**Background**

A consumer brand wants a robot vacuum cleaner for homes with hard floors, rugs and pets. A contract manufacturer makes it. The maker has its own toolroom, presses, moulding, painting, board assembly and final lines. Around it are suppliers of castings, extrusions, turned and sintered parts, springs, glass, rubber, brushes, motors and cells.

**Goals**

- Clean under furniture 90 mm off the floor, and turn on the spot between chair legs 400 mm apart.
- Travel at 0.25 m/s or more, and cross door sills of 12 mm.
- Pick up hair and grit, also along walls, with 0.01 bar of suction.
- Hold at least 450 ml of dirt. The payload is 0.3 kg.
- Run 1.8 h per charge on hard floor. Rated power is 25 W.
- Notice furniture at under 8 N head-on, and stop at stairs.
- Last 1,000 h of cleaning. The owner changes battery, brushes and filter with a screwdriver at most.
- Keep the top's colour and gloss under daily wiping, since the brand sells on looks.

**Constraints**

- 300,000 a year, at a works cost of no more than 75 US dollars.
- No more than 4 kg with an empty bin.
- Battery of 14.4 V nominal, to IEC 62133-2.
- It must use the brand's existing dock: 19 V, 0.6 A, a 38 kHz infrared beacon, and two sprung contacts. These stand 75 mm apart, 48 mm behind the robot's nose, and rise to 12 mm above the floor.
- A mopping tank of 0.3 kg, sold separately and designed later, must fit in place of the dirt bin, with its cloth on the floor.
- Indoor use at 5 to 40 °C, in dust and hair.

---

## What the room demands

The heaviest state is 3.3 kg plus 0.3 kg of payload, or 35 N. Three cases size the drive and the bumper:

- **Carpet.** If a rug resists with 15% of the weight, each tyre pushes 2.6 N. At 32 mm radius that is 0.085 N m.
- **Sill.** A wheel of 32 mm radius meets a 12 mm edge 25 mm ahead of its axle. With no load on the caster, each tyre carries 17.7 N and needs 0.44 N m.
- **Bump.** 3.6 kg at 0.29 m/s carries 0.15 J, which must end on solid stops and not in the switches.

## Fitting it under 90 mm and between chair legs

| Choice | Taken | Weighed against | Why the other loses |
|---|---|---|---|
| Outline | Round, 331 mm wide | Square nose of the same width | The axle lies 13 mm behind centre. A square corner sweeps √(166² + 179²) = 244 mm, so it needs 488 mm; the round nose needs 358 |
| Sensing | Bumper, infrared, wheel encoders | Laser turret | About 20 mm more on 79 mm makes 99, and it costs more |
| Battery | Four cells, two by two, 37.5 mm high | Four side by side, 75 mm deep | They run under the blower, whose motor reaches down to 24 mm |
| Wheels | Sprung arms | Rigid axles | The belly is 10 mm up, so a 12 mm sill lifts the tyres off |
| Bin | Slides out at the rear, bay open below | Lifts out of the top | A closed floor keeps the mop cloth off the ground |

From the nose back come caster, battery, blower, roller and bin. The main board lies over the battery. The roller's gear case ends 93.4 mm from the centreline and the wheel housing begins at 96, which sets the 216 mm track.

## Wheels that follow the floor

Each wheel is a module. Its motor lies on the arm's pivot, so the swing hardly moves its lead. The arm is 51.3 mm long and drops 24°, which lowers the tyre by 20 mm.

The tension spring (1 mm wire, 50 coils, 0.91 N/mm) is stretched 19 mm, to 17.5 N. On a 23 mm horn it presses the tyre down with 17.5 × 23 / 51 = 7.9 N. Fully dropped, 4.2 N remains. Moulded stops end the swing both ways.

Three 12-to-45 stages give 52.7 to 1. At 4,500 rpm the tyre runs at 0.286 m/s. The motor's 4 mN m becomes 0.15 N m after three meshes at 0.9, against 0.085 needed on carpet. The current limit allows 0.4 N m at peak. The tyre's middle lies only 2 mm from that of the nearer ball bearing, so the 4 mm axle hardly bends.

## Lifting hair and grit

The mouth is 144 × 41.5 mm. A roller with three rows of tufts and three soft blades sweeps rearward up a ramp into the bin. Its motor gives 7,000 rpm and 12 mN m through 5.57 to 1, or about 1,250 rpm and, after three meshes at 0.9, 0.049 N m. Tufts dragging with 2 N at 20 mm need 0.04. The drive end runs in a ball bearing of 8 mm bore, the idle end in one of 3 mm. Felt rings keep hair out.

Side brushes reach 71 mm from their axes, 12 mm beyond the body's widest point. Each has a bought gearmotor rated at 0.04 N m.

The blower is bought, at 12 W. Its blades end at 23.7 mm radius, which at 15,000 rpm is 37 m/s. With 0.6ρu² that gives about 1 kPa. Air passes from bin to blower and out through six slots, 430 mm² in all, at the rear left.

## Touch, stairs and dock

The bumper moves 3.5 mm on leaf springs and turns two levers onto microswitches. Posts and ribs on its lower strip meet stops on the chassis, so the switches never take the blow.

Three infrared sensors look down, one at the nose and one ahead and outboard of each wheel. The side ones lead the tyre by 58 mm, or 0.2 s at full speed.

Two 23 × 18 mm pads stand at the dock's 75 mm spacing, 9.7 mm above the floor. They squeeze the contacts by 2.3 mm.

## What 300,000 a year makes of the pieces

At this volume moulds pay, so one chassis carries every module and replaces brackets. Most moulded walls lean 0.55°, or 3° on most faces where mould halves slide on each other.

| Pieces | Material | Process and what it asks |
|---|---|---|
| Chassis, wheel housings and their covers | PC-ABS | Injection moulding; slides for side openings |
| Upper shell, bumper, strip, roller hood, ducts, wheels | ABS | Injection moulding |
| Bin, lid, roller guard | PC | Injection moulding; clear, so the fill shows |
| Cliff housings, bumper window | PC | Injection moulding; black but clear to infrared |
| Gear arms, gear case, covers | PA6-GF30 | Injection moulding; cored pin holes |
| Gears | Acetal against PA6 in every mesh | Injection moulding; gates sunk or clear of the teeth |
| Levers, caster roller, idle block | Acetal | Injection moulding |
| Tyres, roller blades | TPE | Moulded onto keyed carriers |
| Brush hubs | PP | Moulded over the bristles |
| Axles; caster stem | Stainless 304; steel C10C | Cold headed; axle's bearing seat ground |
| Leaf springs; charging pads | Stainless 301; nickelled brass | Progressive stamping |
| Gaskets; inlet flap | Foam; EPDM | Die cut |

The top is a 3 mm toughened glass disc, coloured on its back where a cloth can't reach. It weighs 458 g, where ABS would weigh 190. Looks win, and the mass limit allows it. Foam tape shears as glass and deck expand apart.

Motors, blower, battery, bearings, switches, screws, bristles and filter element are bought.

## Leads

Twenty plugged leads meet the main board. Plugs differ by pole count and series, so no signal lead fits a motor's or a supply's socket. The side slide switch cuts the battery from every drive. The bumper's lead has a service loop for fitting.

## Building and opening it

Wheel modules and roller drive are built and greased apart. Into the chassis go pads, cliff sensors, caster, levers, side motors, roller drive and wheel modules, then blower, ducts and board. The shell closes with six screws. The bumper slides on over its front edge and is held by a strip with six more. Battery, roller and brushes go in from below.

The owner unlatches the roller guard and pulls off the side brushes by hand, and undoes two screws for the battery door. A repairer removes bumper and shell to reach a wheel module. The left one also needs the exhaust duct lifted.

## Against the brief

| Target | Verdict |
|---|---|
| Under 90 mm | Met: 79 mm |
| Turn within 400 mm | Met: 358 mm swept by the rigid body |
| 4 kg | Met: 3.3 kg |
| 0.25 m/s | Met: 0.286 m/s at rated motor speed |
| 12 mm sill | Missed on paper, and to be tested. The tyres may need 0.44 N m and have 0.4. A 24° ramp should lift the nose, but the caster's cup hangs 4.5 mm off the floor and meets the sill first, on a face of 68°, and its 24 mm roller climbs badly. The current limit must rise to allow 0.5 N m, if gear teeth and motor bear it and the tread grips the edge, which asks for a friction of 25/20 = 1.25. The cup needs a sloping front that leaves the roller only 4.5 mm to climb, its shape to be worked out |
| 450 ml, 0.3 kg | Met: 520 ml under the filter. Even 1 kg of bin and dirt puts 5 N on each of two rails, or 3 MPa on 5 mm of its root; PC-ABS bears about 50 |
| 0.01 bar; wall edges | Suction missed on paper, pick-up of hair and grit, also along walls, to be tested; 1 kPa is the blower's estimate before duct losses, so the mouth gets less. The blower must turn faster, its speed worked out from those losses. Its 12 W, the roller motor's 9 and the side brushes' 3 nearly fill the 25 W, so the roller must turn slower to free the extra watts |
| 1.8 h, 25 W, 14.4 V | Run time not shown, and to be tested. 14.4 × 3.5 = 50.4 Wh lasts 2.0 h at 25 W, and 1.8 h at 28 W. Cells of 2.6 Ah in the same size cost less, but their 37.4 Wh would last only 1.5 h. The 25 W is to be tested too: blower, roller and side brushes are rated at 24 W together, which leaves 1 W for wheels and board. The roller motor's 12 mN m at 7,000 rpm is 8.8 W at the shaft, so it draws more than its 9. Every drive's draw must be worked out, and the roller slowed until they fit |
| Bump under 8 N | To be tested; the springs take about 3 N at full stroke, and switches and friction add to it |
| Stairs | Missed at the rear, and to be tested ahead. Nothing looks down at the rear, so the controller lets the robot reverse only along the track it has just driven forward. It could still back off a stair onto someone, so each wheel needs a cliff sensor behind it, in room to be found beside the bin. The model below has none of the changes that this table still asks for, and all hold up its release |
| 1,000 h | To be tested; brushed motors are the likely limit, so their brush life at these loads must be worked out, and brushless ones fitted where it falls short |
| Owner's service | Met: one screwdriver, for the battery door and the clamp of the guard's strip brush; the filter lifts out of the opened bin by hand |
| Top's finish | To be tested; grit can still scratch glass, and sooner the bare ABS rim and bumper cap round it, which need a hard clear coat |
| Dock | Contact position met: 75 mm apart, 166 − 118 = 48 behind the nose; homing to be tested. Charging not shown: 16.8 V × 0.6 A takes 10.1 W of the dock's 11.4, so losses and board must stay under 1.3 W, or the charge current must fall |
| IEC 62133-2 | To be tested, on the bought pack |
| Mopping tank | Bay is open below; fit to be tested with the tank |
| 5 to 40 °C, dust and hair | To be tested |
| 300,000 a year | Not shown. Moulding, stamping and heading suit it, but cycle times, cavities and assembly stations have to be worked out |
| 75 dollars | Not costed, which must be done before release. Served by brushed motors, no laser and one chassis; 3.5 Ah cells add to it, and two more cliff sensors will |

design.py (build123d, millimetres) builds the pieces and their assembly, and ends with product, the parts list, where each made piece names the folder of its shop programs. Its other words: bodies: what moves as one, the first standing still; joins: how the copies of a body hold; joints: a tree, each at 0 in the pose drawn; stops: copies that meet at the end of a range; couples: gears, screws, belts and cables; followers: pushed along until they touch; rolls: how it runs on the floor; springs: their two ends; cables: drawn only; order: each copy with the way it comes from, and how far; show: about six seconds of the product at work; along: threaded on before the wire is fixed; bends: pressed aside as the other moves; limbs: a latch, tab or flap that bends as part of its piece; yearly: how many are made in a year; spec: the ratings, loads, sizes and flows of such a product; drives: what moves each axis; tools: tool points with their payload. Part 1 of 4:

FILE: design.py
"""Round robot vacuum cleaner with two driven wheels, two side brushes, a V roller and a rear bin.
The nose points to -y and the robot's left side to +x; it stands on its wheels."""

import functools
import math

from build123d import *


CUT, SPARE = Mode.SUBTRACT, Mode.PRIVATE
SIDES = (1, -1)  # left, right
DRAFT, SHUT_OFF = 0.55, 3  # the second where a mould's halves slide on each other
WALL, THIN = 2.5, 1.6
COVE, SMALL_COVE = 1.1, 0.8  # radii of inside corners
PILOT, CLEAR, BOSS = 2.3, 3.2, 6.2  # for 2.9 mm thread-forming screws
SMALL_PILOT, SMALL_CLEAR, SMALL_BOSS = 1.75, 2.4, 4.8  # for 2.2 mm thread-forming screws
SWITCH_PILOT = 1.45  # for the 1.8 mm screws of the microswitches

# Body
BUMPER_R, BODY_R, HEIGHT = 166, 160, 79
BELLY, RIM_Z, SEAM = 10, 20, 25  # heights of the belly, of its edge, and of the joint with the shell
FLOOR, LEDGE = BELLY + 3, SEAM - WALL
FLAT_R, SKIRT_R = 135, 146
FRONT_WALL_R, FRONT_WALL = 155, 3.3
RIB, GUSSET_ANGLES = 2.3, (15, 42, 81)
FLOOR_RIBS = [  # from, to and top of the left half's ribs
    ((60, -103), (60, -0.2), 40), ((0, -41.7), (72, -41.7), 36), ((0, -1.6), (60, -1.6), 23), ((0, -20), (89, -20), 22), ((36, -52), (36, -1.6), 29),
    ((38, -82), (61, -82), 58), ((18, -104.5), (56, -104.5), 45), ((56.5, -112), (48, -145.3), 45), ((20, -132), (23, -151.5), 34),
    ((99, 82), (112.5, 82), 58), ((117.5, 77), (117.5, 56.5), 42), ((110.5, 56.5), (146, 56.5), 41), ((117.5, 87), (117.5, 102), 28),
    ((149.5, -4), (153.5, -4), 59)]
DECK, DECK_TOP, BRIM_SEAT, TOP_TAPE = 72.5, 75.2, 75.95, 0.8  # the bumper's cap slides over BRIM_SEAT
DRIVE_RELIEF = ((-96, -35), (-13, 20))  # in the deck, over the roller's motor and gear case
SHOULDER = ((140, 7.2), (180, 19.4))  # the line where the rear body steps out behind the bumper
TOWERS = [(60, -108), (117.5, 82)]
SMALL_TOWER, TOWER_TOP = (146, -4), 62
TOP_PLATE_R, TOP_RING_R = 140, 149
START_AT, START_D, START_BOARD_Z = (0, -100), 19, 67
PANEL_ANGLE, PANEL_R, PANEL_Z, PANEL_SIZE = 234, 159.8, 48.3, (53.5, 32.6)
PANEL_BACK, RESET_BOARD_Z, RESET_X, RESET_Y, SWITCH_X, SWITCH_TRAVEL = -6.6, -9.3, 1, -6, 16, 4
VENT_ZS, VENT_SLOT, VENT_SPAN = [47.8 + 3.9 * k for k in range(6)], 2.6, (-91, -63)

# Bumper
STRIP_Z, BUMPER_Z, WINDOW_Z, CAP_Z = 16, 19, 46, 64
STRIP_R, STRIP_SCREW_R, STRIP_SCREW_ANGLES = 151, 161, (15, 50, 80.5)
BUMPER_WALL, BUMPER_END_R, BUMPER_TRAVEL = 3, 40, 3.5
WINDOW_ANGLE, EYE_ANGLES, EYE_R, EYE_Z = 72, (-45, 0, 45), 159.4, 55
RECEIVER, RECEIVER_ANGLE, RECEIVER_R, LEAD_ANGLE = (6.8, 3.2, 3), 8, 159.35, -20
STOP_POST_X, STOP_POST_Y, STOP_ANGLES = (157.2, 160.2), (-17, -11.5), (15, 30)
LEAF, LEAF_WIDTH, LEAF_Z, LEAF_RADIUS, LEAF_BOSS = 0.3, 6, 38, 2.4, 6.4
NOSE_PAD_Y, NOSE_LEAF_SCREW, NOSE_LEAF_REACH = -155.5, 7, 47
SIDE_PAD_X, SIDE_PAD_Y, SIDE_LEAF_SCREW, SIDE_LEAF_REACH = 155.1, -15, 3, 31
LEVER_ANGLE, LEVER_R, LEVER_Z, LEVER_TIP = 26, 146.5, 28.6, (22, -13)
LEVER_SWITCH, LEVER_SPRING_X, LEVER_SEAT = (4.7, 4.75), 20, (3, 12.5)
BUMPER_RIB_ANGLES = (24, 40, 58, 66)
LEVER_WINDOW_X, LEAD_WINDOW_X, LEAD_WINDOW_END = (81, 95), (-66, -42), -134
CLIFF_ANGLES, CLIFF_R, CLIFF_Z, CLIFF_FIXING = (0, 72.3, -72.3), 148.7, 15, 13.2
CLIFF_FLOOR, CLIFF_SLOT = CLIFF_Z + 1.9, (10.4, 4.9)  # the lead's plug passes the slot

# Underside
BRUSH_AT, BRUSH_REACH, BRUSH_ANGLE = (106.5, -78), 71, -45
DISH_R, RECESS_R, RECESS_Z = 35.5, 19, 20
HUB_D, HUB_Z, STUB, SLEEVE_R, BRISTLE_DROOP = 29, 10.5, 5, 17.5, 11.7
SIDE_MOTOR_Z, SIDE_MOTOR_OFFSET = 28.5, 19
SIDE_MOTOR_LUGS = [(-6.5, -22), (21.5, 10.5), (-30, 16)]
CASTER_Y, CASTER_WELL_D, CASTER_TRAIL, CASTER_D = -119.5, 45, 8, 24
CASTER_ROOF, STEM_TIP = 33, 51
PAD_AT, PAD_SIZE, PAD, PAD_SEAT_Z = (37.5, -118), (23, 18), 0.46, 10.2
PAD_RADIUS, PAD_FLANGE, PAD_TAG = 0.5, (14, 2.6), (4, 7)  # widths and heights
DOOR_X, DOOR_Y, DOOR_SCREW = 56.5, (-101, -50.3), (47, -93)
PACK_Y, PACK_SIZE, PACK_ROOF = -73.8, (70, 37.5), 51.2
PLUG_BAY, PLUG_AT, PLUG_ROOF = ((-54, -35), (-77.5, -57.5)), (-48, -67.5), 33
GUARD_X, GUARD_Y, MOUTH_X, MOUTH_Y = (-78, 86), (1.5, 65), 72, (8, 49.5)
GUARD_TOP, GUARD_SCREWS, GUARD_SCREW_Y = 11.8, (-64, -20.5, 20.5, 64), 57
GUARD_TABS, GUARD_LATCH_X = (-60, 0, 65), 45
BAY_Y, BAY_TOP = 67.3, 68
BAY_SIDE = 63  # the lid's hinges pass over the side walls
RAIL_X, RAIL_END, RAIL_Z, RAIL_NOSE = 92, 104, (12.2, 15.6), 9
INLET_X, INLET_Z, PORT_X, PORT_Z = 66, (27.3, 42), 43, (55.7, 61.5)

# Wheel modules; their frames lie on the arm's pivot, with X to the rear and Z outward
TRACK, TYRE_D, TYRE_WIDTH, TREAD_BLOCKS = 216, 64, 14, 24
ARM_X, PIVOT_Y, PIVOT_Z, ARM_DROP = 116.5, -38, 38, 24
MODULE, BACKLASH, PINION, SPUR = 0.6, 0.16, 12, 45
SHIFT, FACE_WIDTH, LAYER, FIRST_LAYER = 0.3, 3.2, 3.6, 2.1
GATE_R, GATE_WELL = 3.5, (2.2, 0.6)  # where the gears are gated
STAGE = MODULE * (PINION + SPUR) / 2
ARM_LENGTH = 3 * STAGE
ARM_TILT = math.degrees(math.asin((PIVOT_Z - TYRE_D / 2) / ARM_LENGTH))
ARM_PLATE, ARM_RIM, ARM_R = 1.8, 13.2, 16.6
ARM_SCREWS, ARM_DOWELS = [(-11, 0), (37, 18.2), (65.3, 11.6)], [(-8.8, 7), (57.5, 16.4)]
HORN, HORN_R, HORN_FLANK, HORN_DEPTH = 23, 3.5, 30, 8
SPRING_Z, SPRING_PEG, PEG_D, PEG_SHOULDER = 6.6, (74.5, 21.8), 4.6, 5.7
WELL_BACK, WELL_RIM, WELL_TOP, WELL_PLATE = -20.5, 17, 19, 2.5
WELL_SCREWS = [(-12.6, 24.8), SPRING_PEG, (88.6, -3)]
WELL_LUGS, WELL_LUG_Z = [(91, -20), (103.5, 59.5), (140.5, 21)], 24
TRIP_R, TRIP_D, DROP_PRESSED = 24, 3, 1  # the arm's peg presses the drop switch so far as the wheel hangs right out
WHEEL_BEARING_ZS, MOTOR_SCREW, AXLE_COLLAR = (-8.5, 1), 8.5, 5.4
PIN_PRESS, PIN_SEAT, SLOT_PLAY, PIN_ZS = 1.98, 2.03, 0.25, (-0.3, 0.7)  # for 2 mm pins, on which the gears run in grease
DOWEL, DOWEL_HOLE, DOWEL_BOSS = (1.6, 5), 2.1, 4.4

# Roller and its drive; the gear case's frame lies on the roller's axis, with X toward the motor
ROLLER_Y, ROLLER_Z, ROLLER_R, CORE_R, CORE_HALF = 29, 20, 20, 10, 69
ROWS, TUFTS, TUFT_PITCH, TUFT_D, ROW_ANGLE, ROW_TWIST, BLADE_LEAD = 3, 25, 5.4, 2.5, -65, 1.25, 50
CORE_BORE, TUFT_DEPTH, BLADE_KEYS, KEY_DEPTH = 11, 3.4, (4, 34, 64), 2.5
COUPLING_D, DOG_R, DOG_WIDTH = 5, 3.8, 1.6
CASE_X, CASE_LEAN, CASE_RIM = -80, 33.5, 9.6
OUTPUT_TEETH, IDLER_TEETH, SMALL_TEETH, LARGE_TEETH = 26, 32, 14, 36
IDLER_AT = MODULE * (OUTPUT_TEETH + IDLER_TEETH) / 2
CLUSTER_AT = IDLER_AT + MODULE * (IDLER_TEETH + SMALL_TEETH) / 2
MOTOR_AT = CLUSTER_AT + MODULE * (LARGE_TEETH + PINION) / 2
CASE_SCREWS, CASE_EARS = [(9, 13.6), (9, -13.6), (MOTOR_AT + 11, 0)], [(22, 20), (22, -20)]
CASE_DOWELS = [(MOTOR_AT + 9, 7.5), (2.5, 12.2)]
HOOD_TOP, HOOD_X, HOOD_SCREW = 44.5, (-74.4, 77.4), (-84, -3)
HOOD_LUGS, HOOD_LUG_Z, HOOD_PLAY = [(70, -5), (90.5, 58), (-84, 58)], 21, 0.4
IDLE_X, IDLE_BLOCK, IDLE_LENGTH = 72.5, 13, 8
ROLLER_SHAFT, ROLLER_MOTOR_SCREW, EAR_SEAT, EAR_BOSS = 2.3, 8, 1.8, (-1.3, 5.3)

# Air
FAN_AT, FAN_R, FAN_Z, FAN_LUG_R, FAN_LUG_ANGLES = (16, -17), 29, (41, 53), 35, (160, 225, 335)
FAN_POST_Z, FAN_SCREW_Z, FAN_SPIGOT, SPOUT_X, SPOUT_Y = 37.5, 43.5, 5.8, 56, (-14, 10)
DUCT_Z, DUCT_END, DUCT_LUGS = (54, 63.5), 63.85, [(-43, 44), (50, 48)]
EXHAUST_Z, EXHAUST_LUGS = (44.7, 70.2), [(59.5, 22), (59.5, 36)]

# Bin
BIN_Y, BIN_TOP, BIN_PARTING, TRAY_Z, LID_Z = 68.5, 67.5, 63.4, 52.6, 64.9
LATCH_Y, LATCH_X, LATCH_FRONT, LATCH_FLOOR, LATCH_TRAVEL = 147.5, 21, 136.3, 53, 2.5
LATCH_GUIDE_X, LATCH_BLADE, LATCH_NOSE, LATCH_SKIRT_Z, LATCH_STEM_Z = 17.5, 2.1, 137, 64, 51
BIN_TUBE, BIN_CORNER, LID_HINGE, MAGNET_AT = (66, 142), 1.5, (70.6, 65.5), (-78, 50)
LID_PIN, HINGE_X, LID_TAB, LID_TAB_X, REED_OFFSET = (2, 10), (94.8, 99.3), 1.5, (30, 56), 5.5
FILTER_X, FILTER_Y, FILTER_Z, FILTER_STACK, FILTER_GAP = 80, (80, 127), 54.1, 7.8, 1
SEAL_INSET, SEAL_WIDTH, LID_SEAL_Z = (1.3, 2.8), 2, 61.5  # foam squeezed by 30%

# Boards
BOARD_Z, BOARD = 58, 1.6
BOARD_OUTLINE = [(74, -49), (74, -100), (52, -100), (52, -131)]  # the left half
BOARD_SCREWS = [(32, -57), (15, CASTER_Y)]
IR_BOARD, BUTTON_BOARD, BUTTON_HOLE = (21, 6.2, 1), (33, 13), 13.5
EMITTER_X, DETECTOR_X, IR_LEAD_X, MASK, MASK_WALL, MASK_NOTCH = 8.2, -3, 1.5, 2.5, 1, 0.7


# ---------------------------------------------------------------- sketches and features

def polar(radius, angle, about=(0, 0)):
    return about[0] + radius * math.cos(math.radians(angle)), about[1] + radius * math.sin(math.radians(angle))


def lean(height, draft=DRAFT):
    """How far a drafted wall moves over this height."""
    return height * math.tan(math.radians(draft))


def both(*points):
    """Each point and its twin on the other side."""
    return [(side * x, *rest) for x, *rest in points for side in SIDES]


def rim(angle, radius, z=0):
    """A frame at this angle from the nose, with X along the rim and Y inward."""
    return Rot(0, 0, angle) * Pos(0, -radius, z)


def outline(*corners):
    """A face through corners (x, y) or (x, y, radius)."""
    if sum(a[0] * b[1] - a[1] * b[0] for a, b in zip(corners, corners[1:] + corners[:1])) < 0:
        corners = corners[::-1]
    points, turns = [Vector(c[0], c[1]) for c in corners], []
    for k, (corner, point) in enumerate(zip(corners, points)):
        if len(corner) < 3 or not corner[2]:
            turns.append([point])
            continue
        back, ahead = ((p - point).normalized() for p in (points[k - 1], points[(k + 1) % len(points)]))
        half = math.acos(back.dot(ahead)) / 2
        reach, rise = corner[2] / math.tan(half), corner[2] / math.sin(half) - corner[2]
        turns.append([point + back * reach, point + (back + ahead).normalized() * rise, point + ahead * reach])
    edges = []
    for turn, following in zip(turns, turns[1:] + turns[:1]):
        edges += [Edge.make_three_point_arc(*turn)] if len(turn) > 1 else []
        edges += [Edge.make_line(turn[-1], following[0])] if (turn[-1] - following[0]).length > 1e-6 else []
    return Face(Wire(edges))


def symmetric(*half):
    return outline(*half, *[(-x, *rest) for x, *rest in half[::-1]])


def rect(x, y, radius=0):
    return outline((x[0], y[0], radius), (x[1], y[0], radius), (x[1], y[1], radius), (x[0], y[1], radius))


def around(middle, size):
    return middle - size / 2, middle + size / 2


def disc(radius, at=(0, 0)):
    return Face(Wire.make_circle(radius, Plane((*at, 0))))


def hull(*circles):
    """The band round circles (x, y, radius), given anticlockwise."""
    normals = [math.degrees(math.atan2(b[1] - a[1], b[0] - a[0]) - math.acos((a[2] - b[2]) / math.dist(a[:2], b[:2])))
               for a, b in zip(circles, circles[1:] + circles[:1])]
    edges = []
    for k, (circle, following) in enumerate(zip(circles, circles[1:] + circles[:1])):
        start, sweep = normals[k - 1], (normals[k] - normals[k - 1]) % 360
        edges.append(Edge.make_three_point_arc(*(polar(circle[2], start + sweep * f, circle) for f in (0, 0.5, 1))))
        edges.append(Edge.make_line(polar(circle[2], normals[k], circle), polar(following[2], normals[k], following)))
    return Face(Wire(edges))


def slot(d, play):
    """A hole with play to either side along X."""
    return hull((-play, 0, d / 2), (play, 0, d / 2))


def prisms(plans, start, end, draft):
    way, solids = Vector(0, 0, end - start), []
    for plan in plans if isinstance(plans, list) else [plans]:
        for face in plan.faces():
            solid = Solid.extrude(face.moved(Pos(0, 0, start)), way)
            if draft:
                walls = [f for f in solid.faces() if abs(f.normal_at().Z) < 0.5]
                solid = solid.draft(walls, Plane((0, 0, start), z_dir=way), draft)
            solids.append(solid)
    return solids


def Pad(plans, start, end, draft=DRAFT, mode=Mode.ADD):
    """Extrudes sketches from one height to another; their walls lean in on the way by the draft."""
    return BasePartObject(Compound(prisms(plans, start, end, draft)), mode=mode)


def Block(x, y, z, radius=0, draft=DRAFT, mode=Mode.ADD):
    return Pad(rect(x, y, radius), *z, draft, mode)


def Post(d, start, end, draft=DRAFT, mode=Mode.ADD):
    return Pad(disc(d / 2), start, end, draft, mode)


def coved(solids, floor, radius):
    """Rounds their edges at this height."""
    return Compound([solid.fillet(radius, [edge for edge in solid.edges() if all(abs((edge @ f).Z - floor) < 1e-4 for f in (0, 0.3, 1))]) for solid in solids])


def Room(plan, mouth, floor, radius, mode=CUT):
    """A hollow that narrows by the draft from its mouth to its floor, where its corners are rounded."""
    return BasePartObject(coved(prisms(plan, mouth, floor, DRAFT), floor, radius), mode=mode)


def Tub(plan, floor, mouth, radius):
    """The same, sketched on its floor."""
    return BasePartObject(coved(prisms(plan, floor, mouth, -DRAFT), floor, radius), mode=CUT)


def Rounded(radius, *points):
    """Rounds the edges that lie nearest to these points."""
    fillet([edges().sort_by_distance(point)[0] for point in points], radius)


def Bore(d, start, end, draft=0):
    return Post(d, start, end, draft, CUT)


def Pilot(d, mouth, floor):
    """A cored hole for a thread-forming screw."""
    return Bore(d, mouth, floor, DRAFT)


def Stake(d, root, end, staked):
    """A peg, with the head that a hot tool forms on it or as it leaves the mould."""
    way, head_d, head = math.copysign(1, end - root), 1.6 * d, 0.6
    Post(d, root, end + (0 if staked else way * head * (head_d / d) ** 2), 0)
    if staked:
        Post(head_d, end, end + way * head, 0)


def Seat(d, mouth, floor, lead=0.4):
    """A plain hole with a lead-in."""
    way = math.copysign(1, floor - mouth)
    Turned((0, mouth), (d / 2 + lead, mouth), (d / 2, mouth + way * lead), (d / 2, floor), (0, floor), mode=CUT)


def SlottedSeat(d, mouth, floor, lead=0.4):
    """A seat with room along X, which takes up the scatter of two pins' distance."""
    Pad(slot(d, SLOT_PLAY), mouth, floor, 0, CUT)
    Pad(slot(d + 2 * lead, SLOT_PLAY), mouth, mouth + math.copysign(lead, floor - mouth), 45, CUT)


def Peg(d, root, tip, lead=0.4, draft=DRAFT):
    """A post with a lead-in."""
    r, way = d / 2 - lean(abs(tip - root), draft), math.copysign(1, tip - root)
    Turned((0, root), (d / 2, root), (r, tip - way * lead), (r - lead, tip), (0, tip))


def Turned(*profile, mode=Mode.ADD):
    """Revolves corners (radius, z) about Z."""
    return BasePartObject(Solid.revolve(outline(*profile).moved(Rot(90, 0, 0)), 360, Axis.Z), mode=mode)


def Across(profile, x, mode=Mode.ADD):
    """Extrudes a sketch in (y, z) along X."""
    solids = [Solid.extrude(face.moved(Location(Plane.YZ.offset(x[0]))), (x[1] - x[0], 0, 0)) for face in profile.faces()]
    return BasePartObject(Compound(solids), mode=mode)


def Along(profile, y, draft=0, mode=Mode.ADD):
    """Extrudes sketches in (x, z) along Y."""
    return BasePartObject(Compound([solid.moved(Location(Plane.XZ)) for solid in prisms(profile, -y[0], -y[1], draft)]), mode=mode)


def gear_plan(teeth, shift):
    """Involute teeth of 20 degrees, the first on +X."""
    pressure, pitch = math.radians(20), MODULE * teeth / 2
    base, tip, root = pitch * math.cos(pressure), pitch + MODULE * (0.95 + shift), pitch - MODULE * (1.25 - shift)
    thickness = math.pi / 2 + 2 * shift * math.tan(pressure) - BACKLASH / 2 / MODULE

    def half_angle(radius):
        roll = math.acos(min(base / radius, 1))
        return math.degrees(thickness / teeth + math.tan(pressure) - pressure - math.tan(roll) + roll)

    start = base if base > root + 0.05 else root
    radii, edges = (start, (start + tip) / 2, tip), []
    for k in range(teeth):
        middle, step = 360 * k / teeth, 360 / teeth
        rising, falling = ([polar(r, middle + way * half_angle(r)) for r in radii] for way in (-1, 1))
        gap = [polar(root, middle + half_angle(start)), polar(root, middle + step - half_angle(start))]
        gap = [falling[0], *gap, polar(start, middle + step - half_angle(start))] if start > root else gap
        edges += [Edge.make_three_point_arc(*rising), Edge.make_line(rising[2], falling[2]), Edge.make_three_point_arc(*falling[::-1])]
        edges += [Edge.make_line(a, b) for a, b in zip(gap, gap[1:])]
    return Face(Wire(edges))


def hexagon(across_flats):
    return outline(*[polar(across_flats / math.sqrt(3), 60 * k) for k in range(6)])


# ---------------------------------------------------------------- frames

FLIP = Rot(180, 0, 0)
CLIFFS = [rim(angle, CLIFF_R) for angle in CLIFF_ANGLES]
PANEL = rim(PANEL_ANGLE, PANEL_R, PANEL_Z) * Rot(90, 0, 0)
PANEL_TURN = 270 - PANEL_ANGLE  # turns the panel to face -x
LEVER = {1: rim(LEVER_ANGLE, LEVER_R, LEVER_Z), -1: rim(-LEVER_ANGLE, LEVER_R, LEVER_Z) * Rot(0, 180, 0)}
WELL = {side: Location(Plane((side * ARM_X, PIVOT_Y, PIVOT_Z), (0, 1, 0), (side, 0, 0))) for side in SIDES}
ARM = {side: WELL[side] * Rot(0, 0, -side * ARM_TILT) for side in SIDES}
AXLE = {side: ARM[side] * Pos(ARM_LENGTH, 0) for side in SIDES}
BRUSH = {1: Pos(*BRUSH_AT) * Rot(0, 0, BRUSH_ANGLE), -1: Pos(-BRUSH_AT[0], BRUSH_AT[1]) * Rot(0, 0, 60 - BRUSH_ANGLE)}
ROLLER = Pos(0, ROLLER_Y, ROLLER_Z)
CASE = Location(Plane((CASE_X, ROLLER_Y, ROLLER_Z), (0, *polar(1, 90 + CASE_LEAN)), (-1, 0, 0)))
SWITCH_HOLES, PLUNGER_AT, PLUNGER_STROKE = [(-3.25, -5), (3.25, -5)], (-3, 1.7), 1.3  # of the microswitch
DROP_SWITCH_Z = WELL_TOP + 2.9
DROP_SWITCH = {side: Pos(TRIP_R + PLUNGER_AT[0], side * (DROP_PRESSED - PLUNGER_AT[1] - TRIP_D / 2), DROP_SWITCH_Z) * turn  # in the housings' frames
               for side, turn in zip(SIDES, (Rot(0, 180, 0), Rot(0, 0, 180)))}


def spot(frame, x=0, y=0, z=0):
    return tuple((frame * Pos(x, y, z)).position)


def lever_switch(side):
    return LEVER[side] * Pos(*LEVER_SWITCH) * Rot(0, 0, 180)


def bump_switch_holes(k):
    """A screw passes the first hole, a peg the second."""
    return [spot(lever_switch(side), *SWITCH_HOLES[k])[:2] for side in SIDES]


def side_motor_lugs():
    return both(*[(BRUSH_AT[0] + x, BRUSH_AT[1] + y) for x, y in SIDE_MOTOR_LUGS])


FAN_LUGS = [polar(FAN_LUG_R, angle, FAN_AT) for angle in FAN_LUG_ANGLES]
STRIP_SCREWS = both(*[polar(STRIP_SCREW_R, angle - 90) for angle in STRIP_SCREW_ANGLES])


# ---------------------------------------------------------------- chassis and covers

def front_half(back=0):
    """All that lies ahead of the shoulders."""
    (x0, y0), (x1, y1) = SHOULDER
    return symmetric((x1, -180), (x1, y1 + back), (x0, y0 + back))


def bay_plan(grow=0):
    return symmetric((97 + grow, BAY_Y - grow), (98.5 + grow, 115 - grow / 2), (120 + grow, 130.5 - grow / 2), (121 + grow, 180))


def skirt_plan(inset=0):
    """The low wall behind the bumper strip, with flats for the cliff sensors and rings round the brushes."""
    flats = [rect((-17.2 - inset, 17.2 + inset), (-20, 4.5 + inset)).moved(place) for place in CLIFFS]
    return disc(SKIRT_R - inset) - flats + [disc(RECESS_R + 2 - inset, at) for at in both(BRUSH_AT)]


def Chamfered(inset=0, mode=CUT):
    """What the rising edge of the belly takes away."""
    slope = (RIM_Z - BELLY) / (BODY_R - FLAT_R)
    return Turned((FLAT_R - 5, BELLY + inset - 5 * slope), (BODY_R + 5, RIM_Z + inset + 5 * slope), (BODY_R + 5, 0), (FLAT_R - 5, 0), mode=mode)


def Dish(inset=0, mode=CUT):
    """The hollow round a side brush."""
    return Turned((0, 5), (DISH_R + 4 + inset, 5), (DISH_R - 5.5 + inset / 2, 16.5 + inset, 14 + inset), (RECESS_R + inset, 16.5 + inset),
                  (RECESS_R - 0.1 + inset, RECESS_Z + inset), (0, RECESS_Z + inset), mode=mode)


def NoseRamp(inset=0, mode=CUT):
    """The slope that leads the dock's contacts onto the pads; between them it lies lower, and leads the nose onto a sill."""
    def slope(low):
        return Across(outline((-129, low + inset), (-150, low + 9.4 + inset), (-150, 5), (-129, 5)), (-70, 70), SPARE)

    cheeks = Pad([outline((s * (23.5 - inset), -125), (s * (54 + inset), -125), (s * (58.5 + inset), -149), (s * (17.4 - inset), -149)) for s in SIDES], 6, 24, mode=SPARE)
    middle = Block((-30, 30), (-148, -128), (6, 24), mode=SPARE)
    return BasePartObject(Compound(((cheeks & slope(9)) + (middle & slope(8.3))).solids()), mode=mode)


def Rails(plans, y, play=0, mode=Mode.ADD):
    """The bin's rails, or its grooves, from sketches in (x, z); their tops fall toward the tips, which so find a bin that is offered low."""
    top = RAIL_Z[1] + play
    nose = Across(outline((RAIL_END - RAIL_NOSE, top), (RAIL_END + 3, top - 2.6), (RAIL_END + 3, SEAM), (RAIL_END - RAIL_NOSE, SEAM)), (-110, 110), SPARE)
    return BasePartObject(Compound((Along(plans, y, DRAFT, SPARE) - nose).solids()), mode=mode)


def wheel_opening(side):
    corners = [(96.9, -27.4), (115.9, -27.4), (115.9, -30.6), (136.6, -30.6), (136.6, 30.1), (120.1, 30.1, 3), (120.1, 45.8), (96.9, 45.8)]
    return outline(*[(side * c[0], c[1], c[2] if len(c) > 2 else 1) for c in corners])


def WheelOpenings(mode=CUT):
    return Pad([wheel_opening(side) for side in SIDES], BELLY - 0.5, 18, SHUT_OFF, mode)


POCKET_X, POCKET_Y = around(0, PACK_SIZE[0] + 3), around(PACK_Y, PACK_SIZE[1] + 2.6)


def Pocket(mode=CUT):
    """The battery's room."""
    return Room(rect(POCKET_X, POCKET_Y, 2.5), BELLY, PACK_ROOF, COVE, mode=mode)


def PlugBay(mode=CUT):
    """Beside the battery and under its door, where a finger reaches the plug"""
    return Room(rect(*PLUG_BAY, 1.5), BELLY, PLUG_ROOF, COVE, mode=mode)


def chassis_room():
    with BuildPart() as room:
        rear = disc(BODY_R - WALL) - front_half(WALL)
        Pad(skirt_plan(WALL) + rear - bay_plan(WALL - 0.2), SEAM + 1, FLOOR)
        Chamfered(FLOOR - BELLY + 0.2)
        NoseRamp(FLOOR - BELLY)
        with Locations(*both(BRUSH_AT)):
            Dish(WALL - 0.2)
    return room.part


def bay_windows():
    """Dirt inlet, suction port and the catches of the guard's latches, in (x, z)."""
    catches = [rect(around(side * GUARD_LATCH_X, 12), (FLOOR + 0.2, FLOOR + 3.7)) for side in SIDES]
    return [rect((-INLET_X, INLET_X), INLET_Z, 2), rect((-PORT_X, PORT_X), PORT_Z, 2), *catches]


def front_windows():
    """For the two bump levers and the bumper's lead, in (x, z)."""
    levers = [rect([side * x for x in LEVER_WINDOW_X], (SEAM + 0.8, SEAM + 15)) for side in SIDES]
    return [*levers, rect(LEAD_WINDOW_X, around(EYE_Z, 12), 1)]


def nose_leaf_screws():
    return both((NOSE_LEAF_SCREW, LEAF_Z))


def side_leaf_screws():
    return [(SIDE_PAD_Y + way * SIDE_LEAF_SCREW, LEAF_Z) for way in SIDES]


def rib_plan(start, end, width=RIB):
    angle = math.degrees(math.atan2(end[1] - start[1], end[0] - start[0]))
    return rect((0, math.dist(start, end)), around(0, width)).moved(Pos(*start) * Rot(0, 0, angle))


def rib_pair(start, end, width=RIB):
    """A rib and its twin; from the middle they run on as one."""
    if start[0] == 0:
        return [rib_plan((-end[0], end[1]), end, width)]
    return [rib_plan(a, b, width) for a, b in zip(both(start), both(end))]


def make_chassis():
    root, wall_top = BELLY + 1, DECK - 0.2
    with BuildPart() as chassis:
        Pad(disc(BODY_R) - (front_half() - disc(FRONT_WALL_R)), SEAM, BELLY)
        add(chassis_room(), mode=CUT)

        # front wall with the pads of the leaf springs, bay wall and bulkhead
        Pad((disc(FRONT_WALL_R - 0.05) - disc(FRONT_WALL_R - FRONT_WALL)) & front_half(1.5), SEAM, wall_top)
        Rounded(COVE, (*polar(FRONT_WALL_R - FRONT_WALL, -60), SEAM))
        Pad([disc(SMALL_BOSS / 2 - 0.1, spot(place, CLIFF_FIXING)[:2]) for place in CLIFFS], SEAM, SEAM + COVE, 0, CUT)  # seats of the cliff sensors' screws
        Block((-11, 11), (NOSE_PAD_Y - lean(LEAF_Z - LEDGE), -153), (LEDGE, LEAF_Z + 6))
        Pad([rect((s * 153.4, s * (SIDE_PAD_X + lean(LEAF_Z - LEDGE))), around(SIDE_PAD_Y, 11)) for s in SIDES], LEDGE, LEAF_Z + 6)
        bosses = [rect(around(x, 4.4), (-153, NOSE_PAD_Y + LEAF_BOSS + 0.15)) for x, _ in nose_leaf_screws()]
        bosses += [rect((s * (SIDE_PAD_X - LEAF_BOSS - 0.15), s * 152.5), around(y, 4.4)) for s in SIDES for y, _ in side_leaf_screws()]
        Pad(bosses, LEDGE + 1, LEAF_Z + 2.6)
        stops = [(STOP_POST_Y[0] - 3, STOP_POST_Y[0] - 0.02), (STOP_POST_Y[1] + BUMPER_TRAVEL + 0.02, STOP_POST_Y[1] + BUMPER_TRAVEL + 4)]
        Pad([rect((s * 153, s * (STOP_POST_X[1] - 0.4)), y) for s in SIDES for y in stops], LEDGE, SEAM, 0)
        Pad(bay_plan(WALL + 0.1) & disc(BODY_R - WALL - 0.4), root, wall_top)

        for radius, z in ((BODY_R - WALL + 0.5, (root, SEAM)), (BODY_R - WALL - 0.25, (SEAM, SEAM + 4.5))):  # lip that centres the shell
            Pad(disc(radius) - disc(BODY_R - WALL - 1.7 + lean(z[0] - root)) - front_half(WALL - 0.5) - bay_plan(1), *z)
        with Locations(*[rim(side * angle, FRONT_WALL_R - 2) for side in SIDES for angle in GUSSET_ANGLES]):
            Block(around(0, RIB), (0, 6), (LEDGE + 1, 58))

        # battery pocket, caster well and floor ribs
        Block((POCKET_X[0] - WALL, POCKET_X[1] + WALL), (POCKET_Y[0] - WALL, POCKET_Y[1] + WALL), (root, PACK_ROOF + WALL), 5)
        Block(*[(a - WALL, b + WALL) for a, b in PLUG_BAY], (root, PLUG_ROOF + 2), 4)
        Block((-DOOR_X - 2, DOOR_X + 2), (DOOR_Y[0] - 2, DOOR_Y[1] + 1.8), (root, FLOOR + 1.8), 4, 0)
        with Locations((0, CASTER_Y)):
            Post(CASTER_WELL_D + 4, root, CASTER_ROOF + WALL)
            Post(10, CASTER_ROOF, STEM_TIP + WALL)
        for start, end, top in FLOOR_RIBS:
            Pad(rib_pair(start, end), root, top)

        # screw towers and bosses
        with Locations(*both(*TOWERS)):
            Post(12, root, TOWER_TOP)
        with Locations(*both(SMALL_TOWER)):
            Post(9.6, root, TOWER_TOP)
        low_bosses = [(at, WELL_LUG_Z) for at in both(*WELL_LUGS)] + [(at, HOOD_LUG_Z) for at in HOOD_LUGS]
        for top in (WELL_LUG_Z, HOOD_LUG_Z):
            Pad([disc(BOSS / 2, at) for at, z in low_bosses if z == top], root, top)
        with Locations(*FAN_LUGS):  # the screws clamp on the spigots, not on the rubber
            Post(FAN_SPIGOT + 0.6, root, FAN_POST_Z)
            Pad(rect((-5, 5), (-0.9, 0.9)) + rect((-0.9, 0.9), (-5, 5)), root, FAN_POST_Z)
            Post(FAN_SPIGOT, FAN_POST_Z, FAN_SCREW_Z)
        Pad([disc(SMALL_BOSS / 2, at) for at in side_motor_lugs()], root, SIDE_MOTOR_Z)
        Pad([disc(SMALL_BOSS / 2, at) for at in both(BOARD_SCREWS[0])], PACK_ROOF + 1, BOARD_Z)
        Pad([disc(SMALL_BOSS / 2 + 0.1, at) for at in both(BOARD_SCREWS[1])], CASTER_ROOF + 1, BOARD_Z)
        with Locations(HOOD_SCREW):
            Post(10, root, FLOOR + WALL)
        with Locations(*both(DOOR_SCREW)):
            Turned((0, root), (6.2, root), (6.1, 16), (2.5, 16), (2.4, 21), (0, 21))
        levers = [spot(LEVER[side])[:2] for side in SIDES]
        with Locations(*levers):
            Turned((0, LEDGE + 1), (3.2, LEDGE + 1), (3.1, LEVER_Z - 1.85), (2.25, LEVER_Z - 1.85), (2.25, LEVER_Z + 1.9), (0, LEVER_Z + 1.9))
        with Locations(*bump_switch_holes(0)):
            Post(4.2, root, LEVER_Z - 2.9)
        with Locations(*bump_switch_holes(1)):
            Turned((0, root), (2.1, root), (1.9, LEVER_Z - 2.9), (0.95, LEVER_Z - 2.9), (0.9, LEVER_Z + 1), (0, LEVER_Z + 1))
        with Locations(*[rim(side * LEVER_ANGLE, LEVER_R) * Pos(side * LEVER_SPRING_X, LEVER_SEAT[1]) for side in SIDES]):
            Pad(rect((-3.6, 3.6), (-3, 1.7)) - rect((-1.8, 1.8), (-4, -lean(LEVER_Z - root))), root, LEVER_Z + 2.5)
            Block((-2.6, 2.6), (-2.9, 0.6), (root, LEVER_Z - 2))

        # belly: rising edge, gap for the bumper strip, dishes, dock ramp, bulge under the roller's gears
        Chamfered()
        Pad(front_half() - skirt_plan(), LEDGE, BELLY - 1, -DRAFT, CUT)
        for angle in STOP_ANGLES:  # lips that stop the bumper's nose both ways
            stroke = BUMPER_TRAVEL * math.cos(math.radians(angle))
            with Locations(*[rim(side * angle, STRIP_R + 1.2) for side in SIDES]):
                Pad([rect((-5, 5), (-2.6, -1.05)), rect((-1.2, 1.2), (1.05 + stroke, 7))], LEDGE + 0.5, BUMPER_Z + 0.6)
        with Locations(*both(BRUSH_AT)):
            Dish()
            Bore(12, RECESS_Z - 1, SEAM)
        NoseRamp()
        Across(disc(20, (ROLLER_Y, 26.5)) & rect((0, 60), (0, root)), (-97, GUARD_X[0]))
        Across(disc(17.5, (ROLLER_Y, 26.5)) & rect((0, 60), (0, FLOOR + 0.1)), (-95.2, CASE_X + 0.4), CUT)
        WheelOpenings()
        for side in SIDES:  # room for the dropped arm
            Across(outline((-30.2, BELLY + 1.2), (-30.2, FLOOR + 1), (-34.4, FLOOR + 1)), (side * 116.2, side * 132), CUT)
        Block(GUARD_X, GUARD_Y, (BELLY - 1, FLOOR), 0.6, 0, CUT)
        ramp = outline((50, 12.2), (50, FLOOR), (51.5, 19, 2), (66, 27.6), (66, 12.2))
        add(Across(ramp, (-80, 80), SPARE) & Block((HOOD_X[0] + 2.4, HOOD_X[1] - 2.4), (45, 66.5), (12.2, 30), mode=SPARE))
        under_ramp = outline((51.7, 11), (53.3, 17.7), (67, 25.7), (67, 11))
        add(Across(under_ramp, (-80, 80), SPARE) & Block((HOOD_X[0] + 4.2, HOOD_X[1] - 4.2), (45, GUARD_Y[1]), (12, 30), mode=SPARE), mode=CUT)

        # plinths of the charging pads, door recess, battery pocket, caster well
        frames = [outline((s * 20, -131), (s * 54.5, -131), (s * 52.5, -123), (s * 52.5, -105), (s * 14, -105)) for s in SIDES]
        seats = [rect(around(x, PAD_SIZE[0] + 1.6), around(y, PAD_SIZE[1] + 1.2), 2.5) for x, y in both(PAD_AT)]
        Pad([frame - seat for frame, seat in zip(frames, seats)], BELLY - 1, BELLY + 0.9, 0, CUT)
        Across(outline((-108, BELLY + 0.9), (-105, BELLY), (-104, BELLY), (-104, BELLY + 1.2), (-108, BELLY + 1.2)), (-53, 53))
        Pad(seats, BELLY - 1, PAD_SEAT_Z, 0, CUT)
        Pad([rect(around(x + way * (PAD_SIZE[0] - PAD) / 2, 1.1), around(y, PAD_FLANGE[0] + 0.2)) for x, y in both(PAD_AT) for way in SIDES], BELLY - 1, FLOOR + 2, 0, CUT)
        Block((-DOOR_X, DOOR_X), DOOR_Y, (BELLY - 1, BELLY + 2), 3.5, 0, CUT)
        Pad([rect(around(x, 9), (DOOR_Y[1] - 3.4, DOOR_Y[1] - 0.1)) for x, _ in both(DOOR_SCREW)], root, FLOOR + 3, 0, CUT)
        Pocket()
        PlugBay()
        with Locations(PLUG_AT):
            Block((-3.6, 3.6), (-5.1, 5.1), (PLUG_ROOF - 1, PLUG_ROOF + 3), 0, 0, CUT)
        with Locations((0, CASTER_Y)):
            Room(disc(CASTER_WELL_D / 2), BELLY - 1, CASTER_ROOF, COVE)
            Bore(5.55, CASTER_ROOF - 1, STEM_TIP, DRAFT)  # the socket's end rests on the stem's tip
            Turned((0, CASTER_ROOF - 1), (3.2, CASTER_ROOF - 1), (3.2, CASTER_ROOF), (2.6, CASTER_ROOF + 1.2), (0, CASTER_ROOF + 1.2), mode=CUT)

        # bin bay with its rails and windows
        Pad(bay_plan(), 0, HEIGHT, 0, CUT)
        Block((-110, 110), (BAY_Y, 125), (BAY_SIDE, HEIGHT), 0, -DRAFT, CUT)
        Rails([rect((s * RAIL_X, s * 99.4), RAIL_Z) for s in SIDES], (BAY_Y - 0.5, RAIL_END))
        Along(bay_windows(), (BAY_Y + 1, GUARD_Y[1] - 0.5), 1, CUT)
        Along(front_windows()[:2], (-135, -118.5), mode=CUT)
        Along(front_windows()[2:], (-155, LEAD_WINDOW_END), mode=CUT)

        # screw holes
        with Locations(*both(*TOWERS)):
            Bore(7.5, BELLY - 1, TOWER_TOP - WALL, DRAFT)
            Bore(CLEAR, TOWER_TOP - 4, TOWER_TOP + 1)
        with Locations(*both(SMALL_TOWER)):
            Bore(5.8, BELLY - 1, TOWER_TOP - 2, DRAFT)
            Bore(SMALL_CLEAR, TOWER_TOP - 4, TOWER_TOP + 1)
        with Locations(HOOD_SCREW):
            Turned((0, 9), (3.2, 9), (3.1, FLOOR + 0.1), (CLEAR / 2, FLOOR + 0.1), (CLEAR / 2, 16), (0, 16), mode=CUT)
        with Locations(*both(DOOR_SCREW)):
            Turned((0, 9), (4.2, 9), (4.1, 13.7), (SMALL_PILOT / 2, 13.7), (SMALL_PILOT / 2 - 0.1, 22), (0, 22), mode=CUT)
        pilots = [(at, PILOT, 16 if math.hypot(*at) > FLAT_R else FLOOR, top) for at, top in low_bosses]
        pilots += [(at, PILOT, FAN_SCREW_Z - 23, FAN_SCREW_Z) for at in FAN_LUGS]
        pilots += [(at, SMALL_PILOT, z, BOARD_Z) for screw, z in zip(BOARD_SCREWS, (PACK_ROOF + 1.2, BOARD_Z - 8)) for at in both(screw)]
        pilots += [(at, SMALL_PILOT, 13.5 if abs(at[0]) < 90 else 19, SIDE_MOTOR_Z) for at in side_motor_lugs()]
        pilots += [(at, SMALL_PILOT, LEDGE + 1.2, LEVER_Z + 2) for at in levers]
        pilots += [(at, SWITCH_PILOT, LEVER_Z - 7.8, LEVER_Z - 2.9) for at in bump_switch_holes(0)]
        pilots += [(spot(place, x)[:2], d, LEDGE - 1, SEAM) for place in CLIFFS for x, d in ((CLIFF_FIXING, SMALL_CLEAR), (-CLIFF_FIXING, 2.1))]
        Pad([rect(*(around(0, size) for size in CLIFF_SLOT), 0.5).moved(place) for place in CLIFFS], LEDGE - 0.1, SEAM + 0.5, 0, CUT)
        add([Post(d, z1 + 0.5, z0, mode=SPARE).moved(Pos(*at)) for at, d, z0, z1 in pilots], mode=CUT)
        Along([disc(SMALL_PILOT / 2, at) for at in nose_leaf_screws()], (-157, NOSE_PAD_Y + LEAF_BOSS + 0.5), mode=CUT)
        for side in SIDES:
            Across(Compound([disc(SMALL_PILOT / 2, at) for at in side_leaf_screws()]), (side * (SIDE_PAD_X - LEAF_BOSS - 0.5), side * 157), CUT)
    return chassis.part


def panel_plan(grow=0):
    return rect(around(0, PANEL_SIZE[0] + 2 * grow), around(0, PANEL_SIZE[1] + 2 * grow), 5.5 + grow)


def Skirt(inset=0, mode=Mode.ADD):
    """The drafted cylinder of the shell's side."""
    return Post(2 * (BODY_R - inset), SEAM, HEIGHT, mode=mode)


def BayOpening(mode=CUT):
    return Pad(bay_plan(0.1) - disc(BODY_R - 6), BAY_TOP, SEAM - 1, -DRAFT, mode)


def FrontCore(mode=CUT):
    """The room under the open front half of the deck. Its side leans from the deck's edge to the skirt's foot, so that the mould can shut on it."""
    return Pad(disc(FRONT_WALL_R + 0.15), DECK, SEAM, -SHUT_OFF, mode)


def latch_notch(grow=0):
    return rect(around(0, 2 * (LATCH_X - 1 + grow)), (142.2 - grow, 175), 2 + grow)


def vent_slots():
    """In (x, z) of the shell turned so that the panel faces -x."""
    return [rect([-x for x in VENT_SPAN], around(z, VENT_SLOT), 0.9) for z in VENT_ZS]

def make_upper_shell():
    ring, crown = TOP_PLATE_R + 0.5, HEIGHT - 2.6
    with BuildPart() as shell:
        Turned((0, SEAM), (BODY_R, SEAM), (BODY_R - lean(HEIGHT - SEAM), HEIGHT, 3), (ring, HEIGHT), (ring, DECK_TOP), (0, DECK_TOP))
        Post(2 * (BODY_R - WALL), SEAM, DECK, mode=CUT)
        gussets = Pad((front_half(1.2) - front_half(-1)) & disc(BODY_R - 1.5), SEAM + 1, DECK + 0.5, -DRAFT, SPARE)
        add(gussets - FrontCore(SPARE))  # inside the skirt's two ends
        Pad(front_half() - disc(FRONT_WALL_R + lean(DECK - SEAM)), SEAM - 1, HEIGHT + 1, -DRAFT, CUT)
        Pad(front_half(0.6) - disc(TOP_RING_R), BRIM_SEAT, HEIGHT + 1, -1, CUT)
        groove = disc(TOP_RING_R - 2.4) + (disc(BODY_R - 3.4) - front_half(3)) - disc(ring + 2.4) - latch_notch(2.2)
        side_ribs = (bay_plan(4.5) - bay_plan(2.8)) & disc(BODY_R - WALL + 0.5) & rect((-120, 120), (BAY_Y + 0.3, 140))
        groove -= [disc(3.25, at) for at in both(TOWERS[1])] + [disc(2.7, at) for at in both(SMALL_TOWER)] + side_ribs.faces()
        Pad(groove, DECK - 1, crown, 2, CUT)
        Block(*DRIVE_RELIEF, (DECK, DECK + 1.2), 5, 30, CUT)
        BayOpening()

        # wall round the bin's button, whose front is the catch; ribs that hold the bin down
        Pad(latch_notch(2.3) & disc(BODY_R - 2), DECK_TOP - 0.5, BAY_TOP)
        Pad(latch_notch(), BAY_TOP - 1, HEIGHT + 1, -DRAFT, CUT)
        Pad([rect(around(s * x, 1.6), (BAY_Y + 2, y)) for s in SIDES for x, y in ((30, 132), (78, 119))], DECK + 0.5, BAY_TOP)
        Block((-92, 92), (BAY_Y + 0.3, BAY_Y + 2.1), (DECK + 0.5, BAY_TOP))
        Pad(side_ribs, DECK + 0.5, BAY_SIDE + 0.2)  # they close the bay's sides

        # spigot inside the front wall, ribs under the deck, screw bosses
        spigot = FRONT_WALL_R - FRONT_WALL + 0.25
        Pad((disc(spigot) - disc(spigot - 1.7)) & front_half(-20), DECK_TOP - 0.5, DECK - 5)
        ribs = [((-10, -88), (-10, 62)), ((40, -118), (40, 62)), ((80, -60), (80, -17)), ((-10, -35), (80, -35)), ((-10, 10), (46, 10)), ((-80, 45), (62, 45)),
                ((-80, -60), (80, -60)), ((-40, -118), (-40, -60)), ((-40, -80), (40, -80)), ((-45, 24), (-45, 62)), ((-80, 24), (-80, 62))]
        Pad([rib_plan(start, end, 1.7) for start, end in ribs], DECK + 0.5, DECK - 4)
        for tower, floor in zip(TOWERS, (DECK + 1, crown)):
            with Locations(*both(tower)):
                Post(BOSS + 0.4, DECK_TOP - 0.1, TOWER_TOP)
                Pilot(PILOT, TOWER_TOP, floor)
        with Locations(*both(SMALL_TOWER)):
            Post(SMALL_BOSS + 0.2, DECK_TOP - 0.1, TOWER_TOP)
            Pilot(SMALL_PILOT, TOWER_TOP, crown)
        with Locations(START_AT):
            Bore(START_D + 0.4, DECK - 1, HEIGHT)
            with Locations(*both((BUTTON_HOLE, 0))):
                Post(SMALL_BOSS - 0.3, DECK + 0.5, START_BOARD_Z + BOARD)
                Pilot(SMALL_PILOT, START_BOARD_Z + BOARD, DECK + 1.6)

        with Locations(PANEL):
            Pad(panel_plan(0.1), -5, 3, -DRAFT, CUT)
        with Locations(Rot(0, 0, -PANEL_TURN)):
            Along(vent_slots(), (115, 150), mode=CUT)
    return shell.part


def make_top_plate():
    """Toughened glass, ground to size"""
    with BuildPart() as plate:
        Turned((0, DECK_TOP + TOP_TAPE), (TOP_PLATE_R, DECK_TOP + TOP_TAPE), (TOP_PLATE_R, HEIGHT, 0.6), (0, HEIGHT))
        with Locations(START_AT):
            Bore(START_D + 0.8, DECK, HEIGHT + 1)
    return plate.part


def make_top_tape():
    """A ring and a cross of foam tape, which shears as deck and glass expand apart"""
    r, width = TOP_PLATE_R - 2, 12
    with BuildPart() as tape:
        Pad(disc(r) - disc(r - width), DECK_TOP, DECK_TOP + TOP_TAPE, 0)
        with PolarLocations(0, 2, 45, 180):
            Block((1 - r, r - 1), around(0, width), (DECK_TOP, DECK_TOP + TOP_TAPE), 0, 0)
    return tape.part


def make_start_button():
    r, flange, foot = START_D / 2, (DECK - 1.6, DECK - 0.4), START_BOARD_Z + BOARD + 4.3
    with BuildPart() as button:
        Turned((0, HEIGHT - 0.1), (r - 0.1, HEIGHT - 0.1, 0.8), (r, flange[1]), (r + 1.4, flange[1]), (r + 1.4, flange[0]), (r - 1.4, flange[0]),
               (r - 1.5, HEIGHT - 1.7), (1.5, HEIGHT - 1.7), (1.4, foot), (0, foot))
    return button.part


def make_switch_panel(staked=True):
    """Z points out of the robot."""
    into_panel, recess = PANEL.inverse(), -2.6
    with BuildPart() as panel:
        Pad(panel_plan(), PANEL_BACK, 1)
        add(Skirt(mode=SPARE).moved(into_panel), mode=Mode.INTERSECT)
        add(Pad(panel_plan(2), PANEL_BACK, 0, mode=SPARE) & Skirt(WALL + 0.1, SPARE).moved(into_panel))
        add(Pad(panel_plan(-1.6), PANEL_BACK - 1, 0, mode=SPARE) & Skirt(2, SPARE).moved(into_panel), mode=CUT)
        with Locations((SWITCH_X, 0)):
            Block((-8.4, 8.4), (-15.5, 15.5), (recess + 0.6, recess - 1.6), draft=0)
            Block((-6.85, 6.85), (-12.7, 12.7), (recess, 2), 3, -1, CUT)
            Block((-2.4, 2.4), around(0, 4.6 + SWITCH_TRAVEL), (-6, 0), 0.5, 0, CUT)
            with Locations((0, 11.8), (0, -11.8)):
                Stake(1.9, recess - 1, recess - 2.2, staked)
        with Locations((RESET_X, RESET_Y)):
            Turned((0, -1), (8, -1), (8, -2.2), (4.2, -4.2), (0, -4.2))
            Turned((0, 1), (8.4, 1), (1.9, -2.5), (1.9, -5), (0, -5), mode=CUT)
        with Locations((RESET_X, BUTTON_HOLE), (RESET_X, -BUTTON_HOLE)):
            Post(3.4, -1.5, RESET_BOARD_Z + BOARD)
            Stake(2.2, RESET_BOARD_Z + BOARD, RESET_BOARD_Z, staked)
    return panel.part


def make_switch_knob():
    with BuildPart() as knob:
        Block((-5.75, 5.75), (-10.2, 10.2), (0, 1.2), 2.2, 0)
        Across(outline((-1.3, 1), (1.3, 1), (0.8, 2.5, 0.5), (-0.8, 2.5, 0.5)), (-5.6, 5.6))
        Block((-2.2, 2.2), (-2.2, 2.2), (0, -1.6), 0.4, 0)
        Block((-1.28, 1.28), (-1.28, 1.28), (-2, 0.2), 0, 0, CUT)
    return knob.part


def make_battery_door():
    gap, top = 0.3, BELLY + 2
    rear = DOOR_Y[1] - gap
    with BuildPart() as door:
        plan = rect((gap - DOOR_X, DOOR_X - gap), (DOOR_Y[0] + gap, rear), 3.2) - disc(CASTER_WELL_D / 2, (0, CASTER_Y))
        Pad(plan, BELLY, top, 0)
        Pad([rect(around(x, 8), (rear - 1.5, rear)) for x, _ in both(DOOR_SCREW)], top, FLOOR + 3.6)
        for x, _ in both(DOOR_SCREW):
            Across(outline((rear - 0.5, FLOOR + 1.9), (rear + 0.95, FLOOR + 1.9), (rear + 0.95, FLOOR + 2.2), (rear - 0.5, FLOOR + 3.55)), around(x, 7.6))
        with Locations(*both(DOOR_SCREW)):  # under the bristles
            Post(7.8, top, 13.7, 0)
            Bore(4.8, BELLY - 1, top)
            Bore(SMALL_CLEAR, BELLY, 15)
    return door.part


def pad_flange():
    """In (y, z): it stands in a slot of the floor, and ends in a solder tag."""
    (wide, low), (narrow, high) = PAD_FLANGE, PAD_TAG
    return symmetric((wide / 2, -1), (wide / 2, low, 0.8), (narrow / 2, low, 0.5), (narrow / 2, high, 1)) - disc(0.6, (0, high - 1.8))


def make_charging_pad(folded=True):
    half, corner, top = PAD_SIZE[0] / 2, PAD_RADIUS + PAD, PAD_TAG[1]
    with BuildPart() as pad:
        channel = outline((-half, top), (-half, 0, corner), (half, 0, corner), (half, top),
                          (half - PAD, top), (half - PAD, PAD, PAD_RADIUS), (PAD - half, PAD, PAD_RADIUS), (PAD - half, top))
        Along(channel, around(0, PAD_SIZE[1]))
        Across(pad_flange(), around(0, PAD_SIZE[0] + 2), Mode.INTERSECT)
        Block((corner - half, half - corner), around(0, PAD_SIZE[1]), (0, PAD), 1.5, 0)
        if folded:  # the tags are bent down onto the floor
            lying = FLOOR - PAD_SEAT_Z + PAD
            fold = lying - PAD_RADIUS
            straight = fold + math.pi / 2 * (PAD_RADIUS + PAD / 2)
            Block((-half - 1, half + 1), around(0, PAD_SIZE[1]), (fold, top + 1), 0, 0, CUT)
            for turn in (0, 180):
                with Locations(Rot(0, 0, turn) * Pos(half - corner, 0)):
                    Along((disc(corner, (0, fold)) - disc(PAD_RADIUS, (0, fold))) & rect((0, 2), (fold, fold + 2)), around(0, PAD_TAG[0]))
                    Pad((pad_flange() & rect((-9, 9), (straight, top + 1))).moved(Rot(0, 0, 90) * Pos(0, -straight)), lying, lying + PAD, 0)
    return pad.part


# ---------------------------------------------------------------- bumper and sensors

def bumper_plan(inset=0):
    centre = polar(BUMPER_R - BUMPER_END_R, -5)
    end = [polar(BUMPER_END_R - inset, angle, centre) for angle in (-5, 25, 55)]
    other = [(-x, y) for x, y in end[::-1]]
    return Face(Wire([Edge.make_three_point_arc(other[2], (0, inset - BUMPER_R), end[0]), Edge.make_three_point_arc(*end),
                      Edge.make_line(end[2], other[0]), Edge.make_three_point_arc(*other)]))


def bumper_reach():
    return symmetric((180, -180), (180, 10.4), (140, 0.6))


def bumper_band(outer, inner):
    return (bumper_plan(outer) - bumper_plan(inner)) & bumper_reach()


def window_sector(short=0):
    return outline((0, -short), polar(260, WINDOW_ANGLE - 90, (0, -short)), (0, -300), polar(260, -90 - WINDOW_ANGLE, (0, -short)))


def weld_tongue(play=0):
    return bumper_band(1.15 - play, 1.85 + play) & window_sector(3 - 5 * play)


def StopPassage(mode=CUT):
    """Lets the bumper's ends pass the stops as it is fitted"""
    return Block(around(0, 2 * STOP_POST_X[1] - 0.2), (-4, 12), (SEAM + 0.5, BUMPER_Z - 1), 0, -SHUT_OFF, mode)


def make_bumper():
    with BuildPart() as bumper:
        Pad(bumper_band(0, BUMPER_WALL), BUMPER_Z, CAP_Z)
        Pad(window_sector() & disc(175), WINDOW_Z, CAP_Z + 1, -DRAFT, CUT)
        StopPassage()
        Pad(weld_tongue(), WINDOW_Z, WINDOW_Z + 0.9, 0)
        with Locations(*[rim(side * angle, BUMPER_R - BUMPER_WALL + 1) for side in SIDES for angle in BUMPER_RIB_ANGLES]):
            Block((-0.9, 0.9), (0, 3.5), (BUMPER_Z, WINDOW_Z - 1))
        with Locations(*STRIP_SCREWS):
            Post(SMALL_BOSS, BUMPER_Z, BUMPER_Z + 7)
            Pilot(SMALL_PILOT, BUMPER_Z, BUMPER_Z + 8)
    return bumper.part


def make_bumper_window():
    drawn = lean(WINDOW_Z - BUMPER_Z)
    with BuildPart() as window:
        Pad(bumper_band(drawn, BUMPER_WALL - drawn) & window_sector(0.03), WINDOW_Z, CAP_Z)
        Pad(weld_tongue(0.08), WINDOW_Z, WINDOW_Z + 0.9, 0, CUT)
        with Locations(*[rim(angle, EYE_R + IR_BOARD[2] + MASK) for angle in EYE_ANGLES]):  # flat lands for the sensors' masks
            Block(around(0, IR_BOARD[0] + 1), (-1, lean(EYE_Z - WINDOW_Z - 3)), (WINDOW_Z, EYE_Z + 4))
    return window.part


CAP_WALL = 3.8


def CapRoom(mode=CUT):
    return Pad(bumper_plan(CAP_WALL), CAP_Z, BRIM_SEAT + 0.15, SHUT_OFF, mode)


def make_bumper_cap():
    drawn = lean(CAP_Z - BUMPER_Z)
    with BuildPart() as cap:
        Pad((bumper_plan(drawn) - disc(TOP_RING_R + BUMPER_TRAVEL + 0.05)) & bumper_reach(), CAP_Z, HEIGHT)
        brow = [e for e in cap.faces().sort_by(Axis.Z)[-1].edges().filter_by(GeomType.CIRCLE) if (e @ 0.5 - Vector(0, 0, HEIGHT)).length > BODY_R]
        fillet(brow, 3)
        CapRoom()
        Pad(bumper_band(BUMPER_WALL - drawn + 0.1, CAP_WALL) & front_half(-9), CAP_Z, CAP_Z - 1.5, 0)
    return cap.part


def make_bumper_strip():
    with BuildPart() as strip:
        round_sensors = [outline((-25, 3), (-19, -8.4, 6), (19, -8.4, 6), (25, 3)).moved(place) for place in CLIFFS]
        round_brushes = [hull((x, y - BUMPER_TRAVEL, RECESS_R + 3.5), (x, y, RECESS_R + 3.5)) for x, y in both(BRUSH_AT)]
        plan = (bumper_plan() - disc(STRIP_R) - round_sensors - round_brushes) & bumper_reach()
        Pad(plan, BUMPER_Z, BUMPER_Z - 0.8, 0)
        Pad(plan, BUMPER_Z - 0.8, STRIP_Z, 20)
        dock_relief = Turned((STRIP_R - 1, STRIP_Z - 1), (STRIP_R - 1, STRIP_Z + 1.9), (STRIP_R + 7.5, STRIP_Z - 1), mode=SPARE)
        add(dock_relief & Block((-58, 58), (-170, -120), (0, 30), draft=0, mode=SPARE), mode=CUT)
        # ribs that slide under the ledge, and the posts that end the stroke
        with Locations(*[rim(side * angle, STRIP_R + 1.2) for side in SIDES for angle in (*STOP_ANGLES, 86)]):
            Block((-6, 6), (-1, 1), (BUMPER_Z, LEDGE - 0.15), draft=0)
        Pad([rect([s * x for x in STOP_POST_X], (STOP_POST_Y[0] - 0.04, STOP_POST_Y[1] + 0.04)) for s in SIDES], BUMPER_Z, SEAM + 1)
        with Locations(*STRIP_SCREWS):
            Bore(4.7, STRIP_Z - 1, STRIP_Z + 1.7)
            Bore(SMALL_CLEAR, STRIP_Z, BUMPER_Z + 1)
    return strip.part
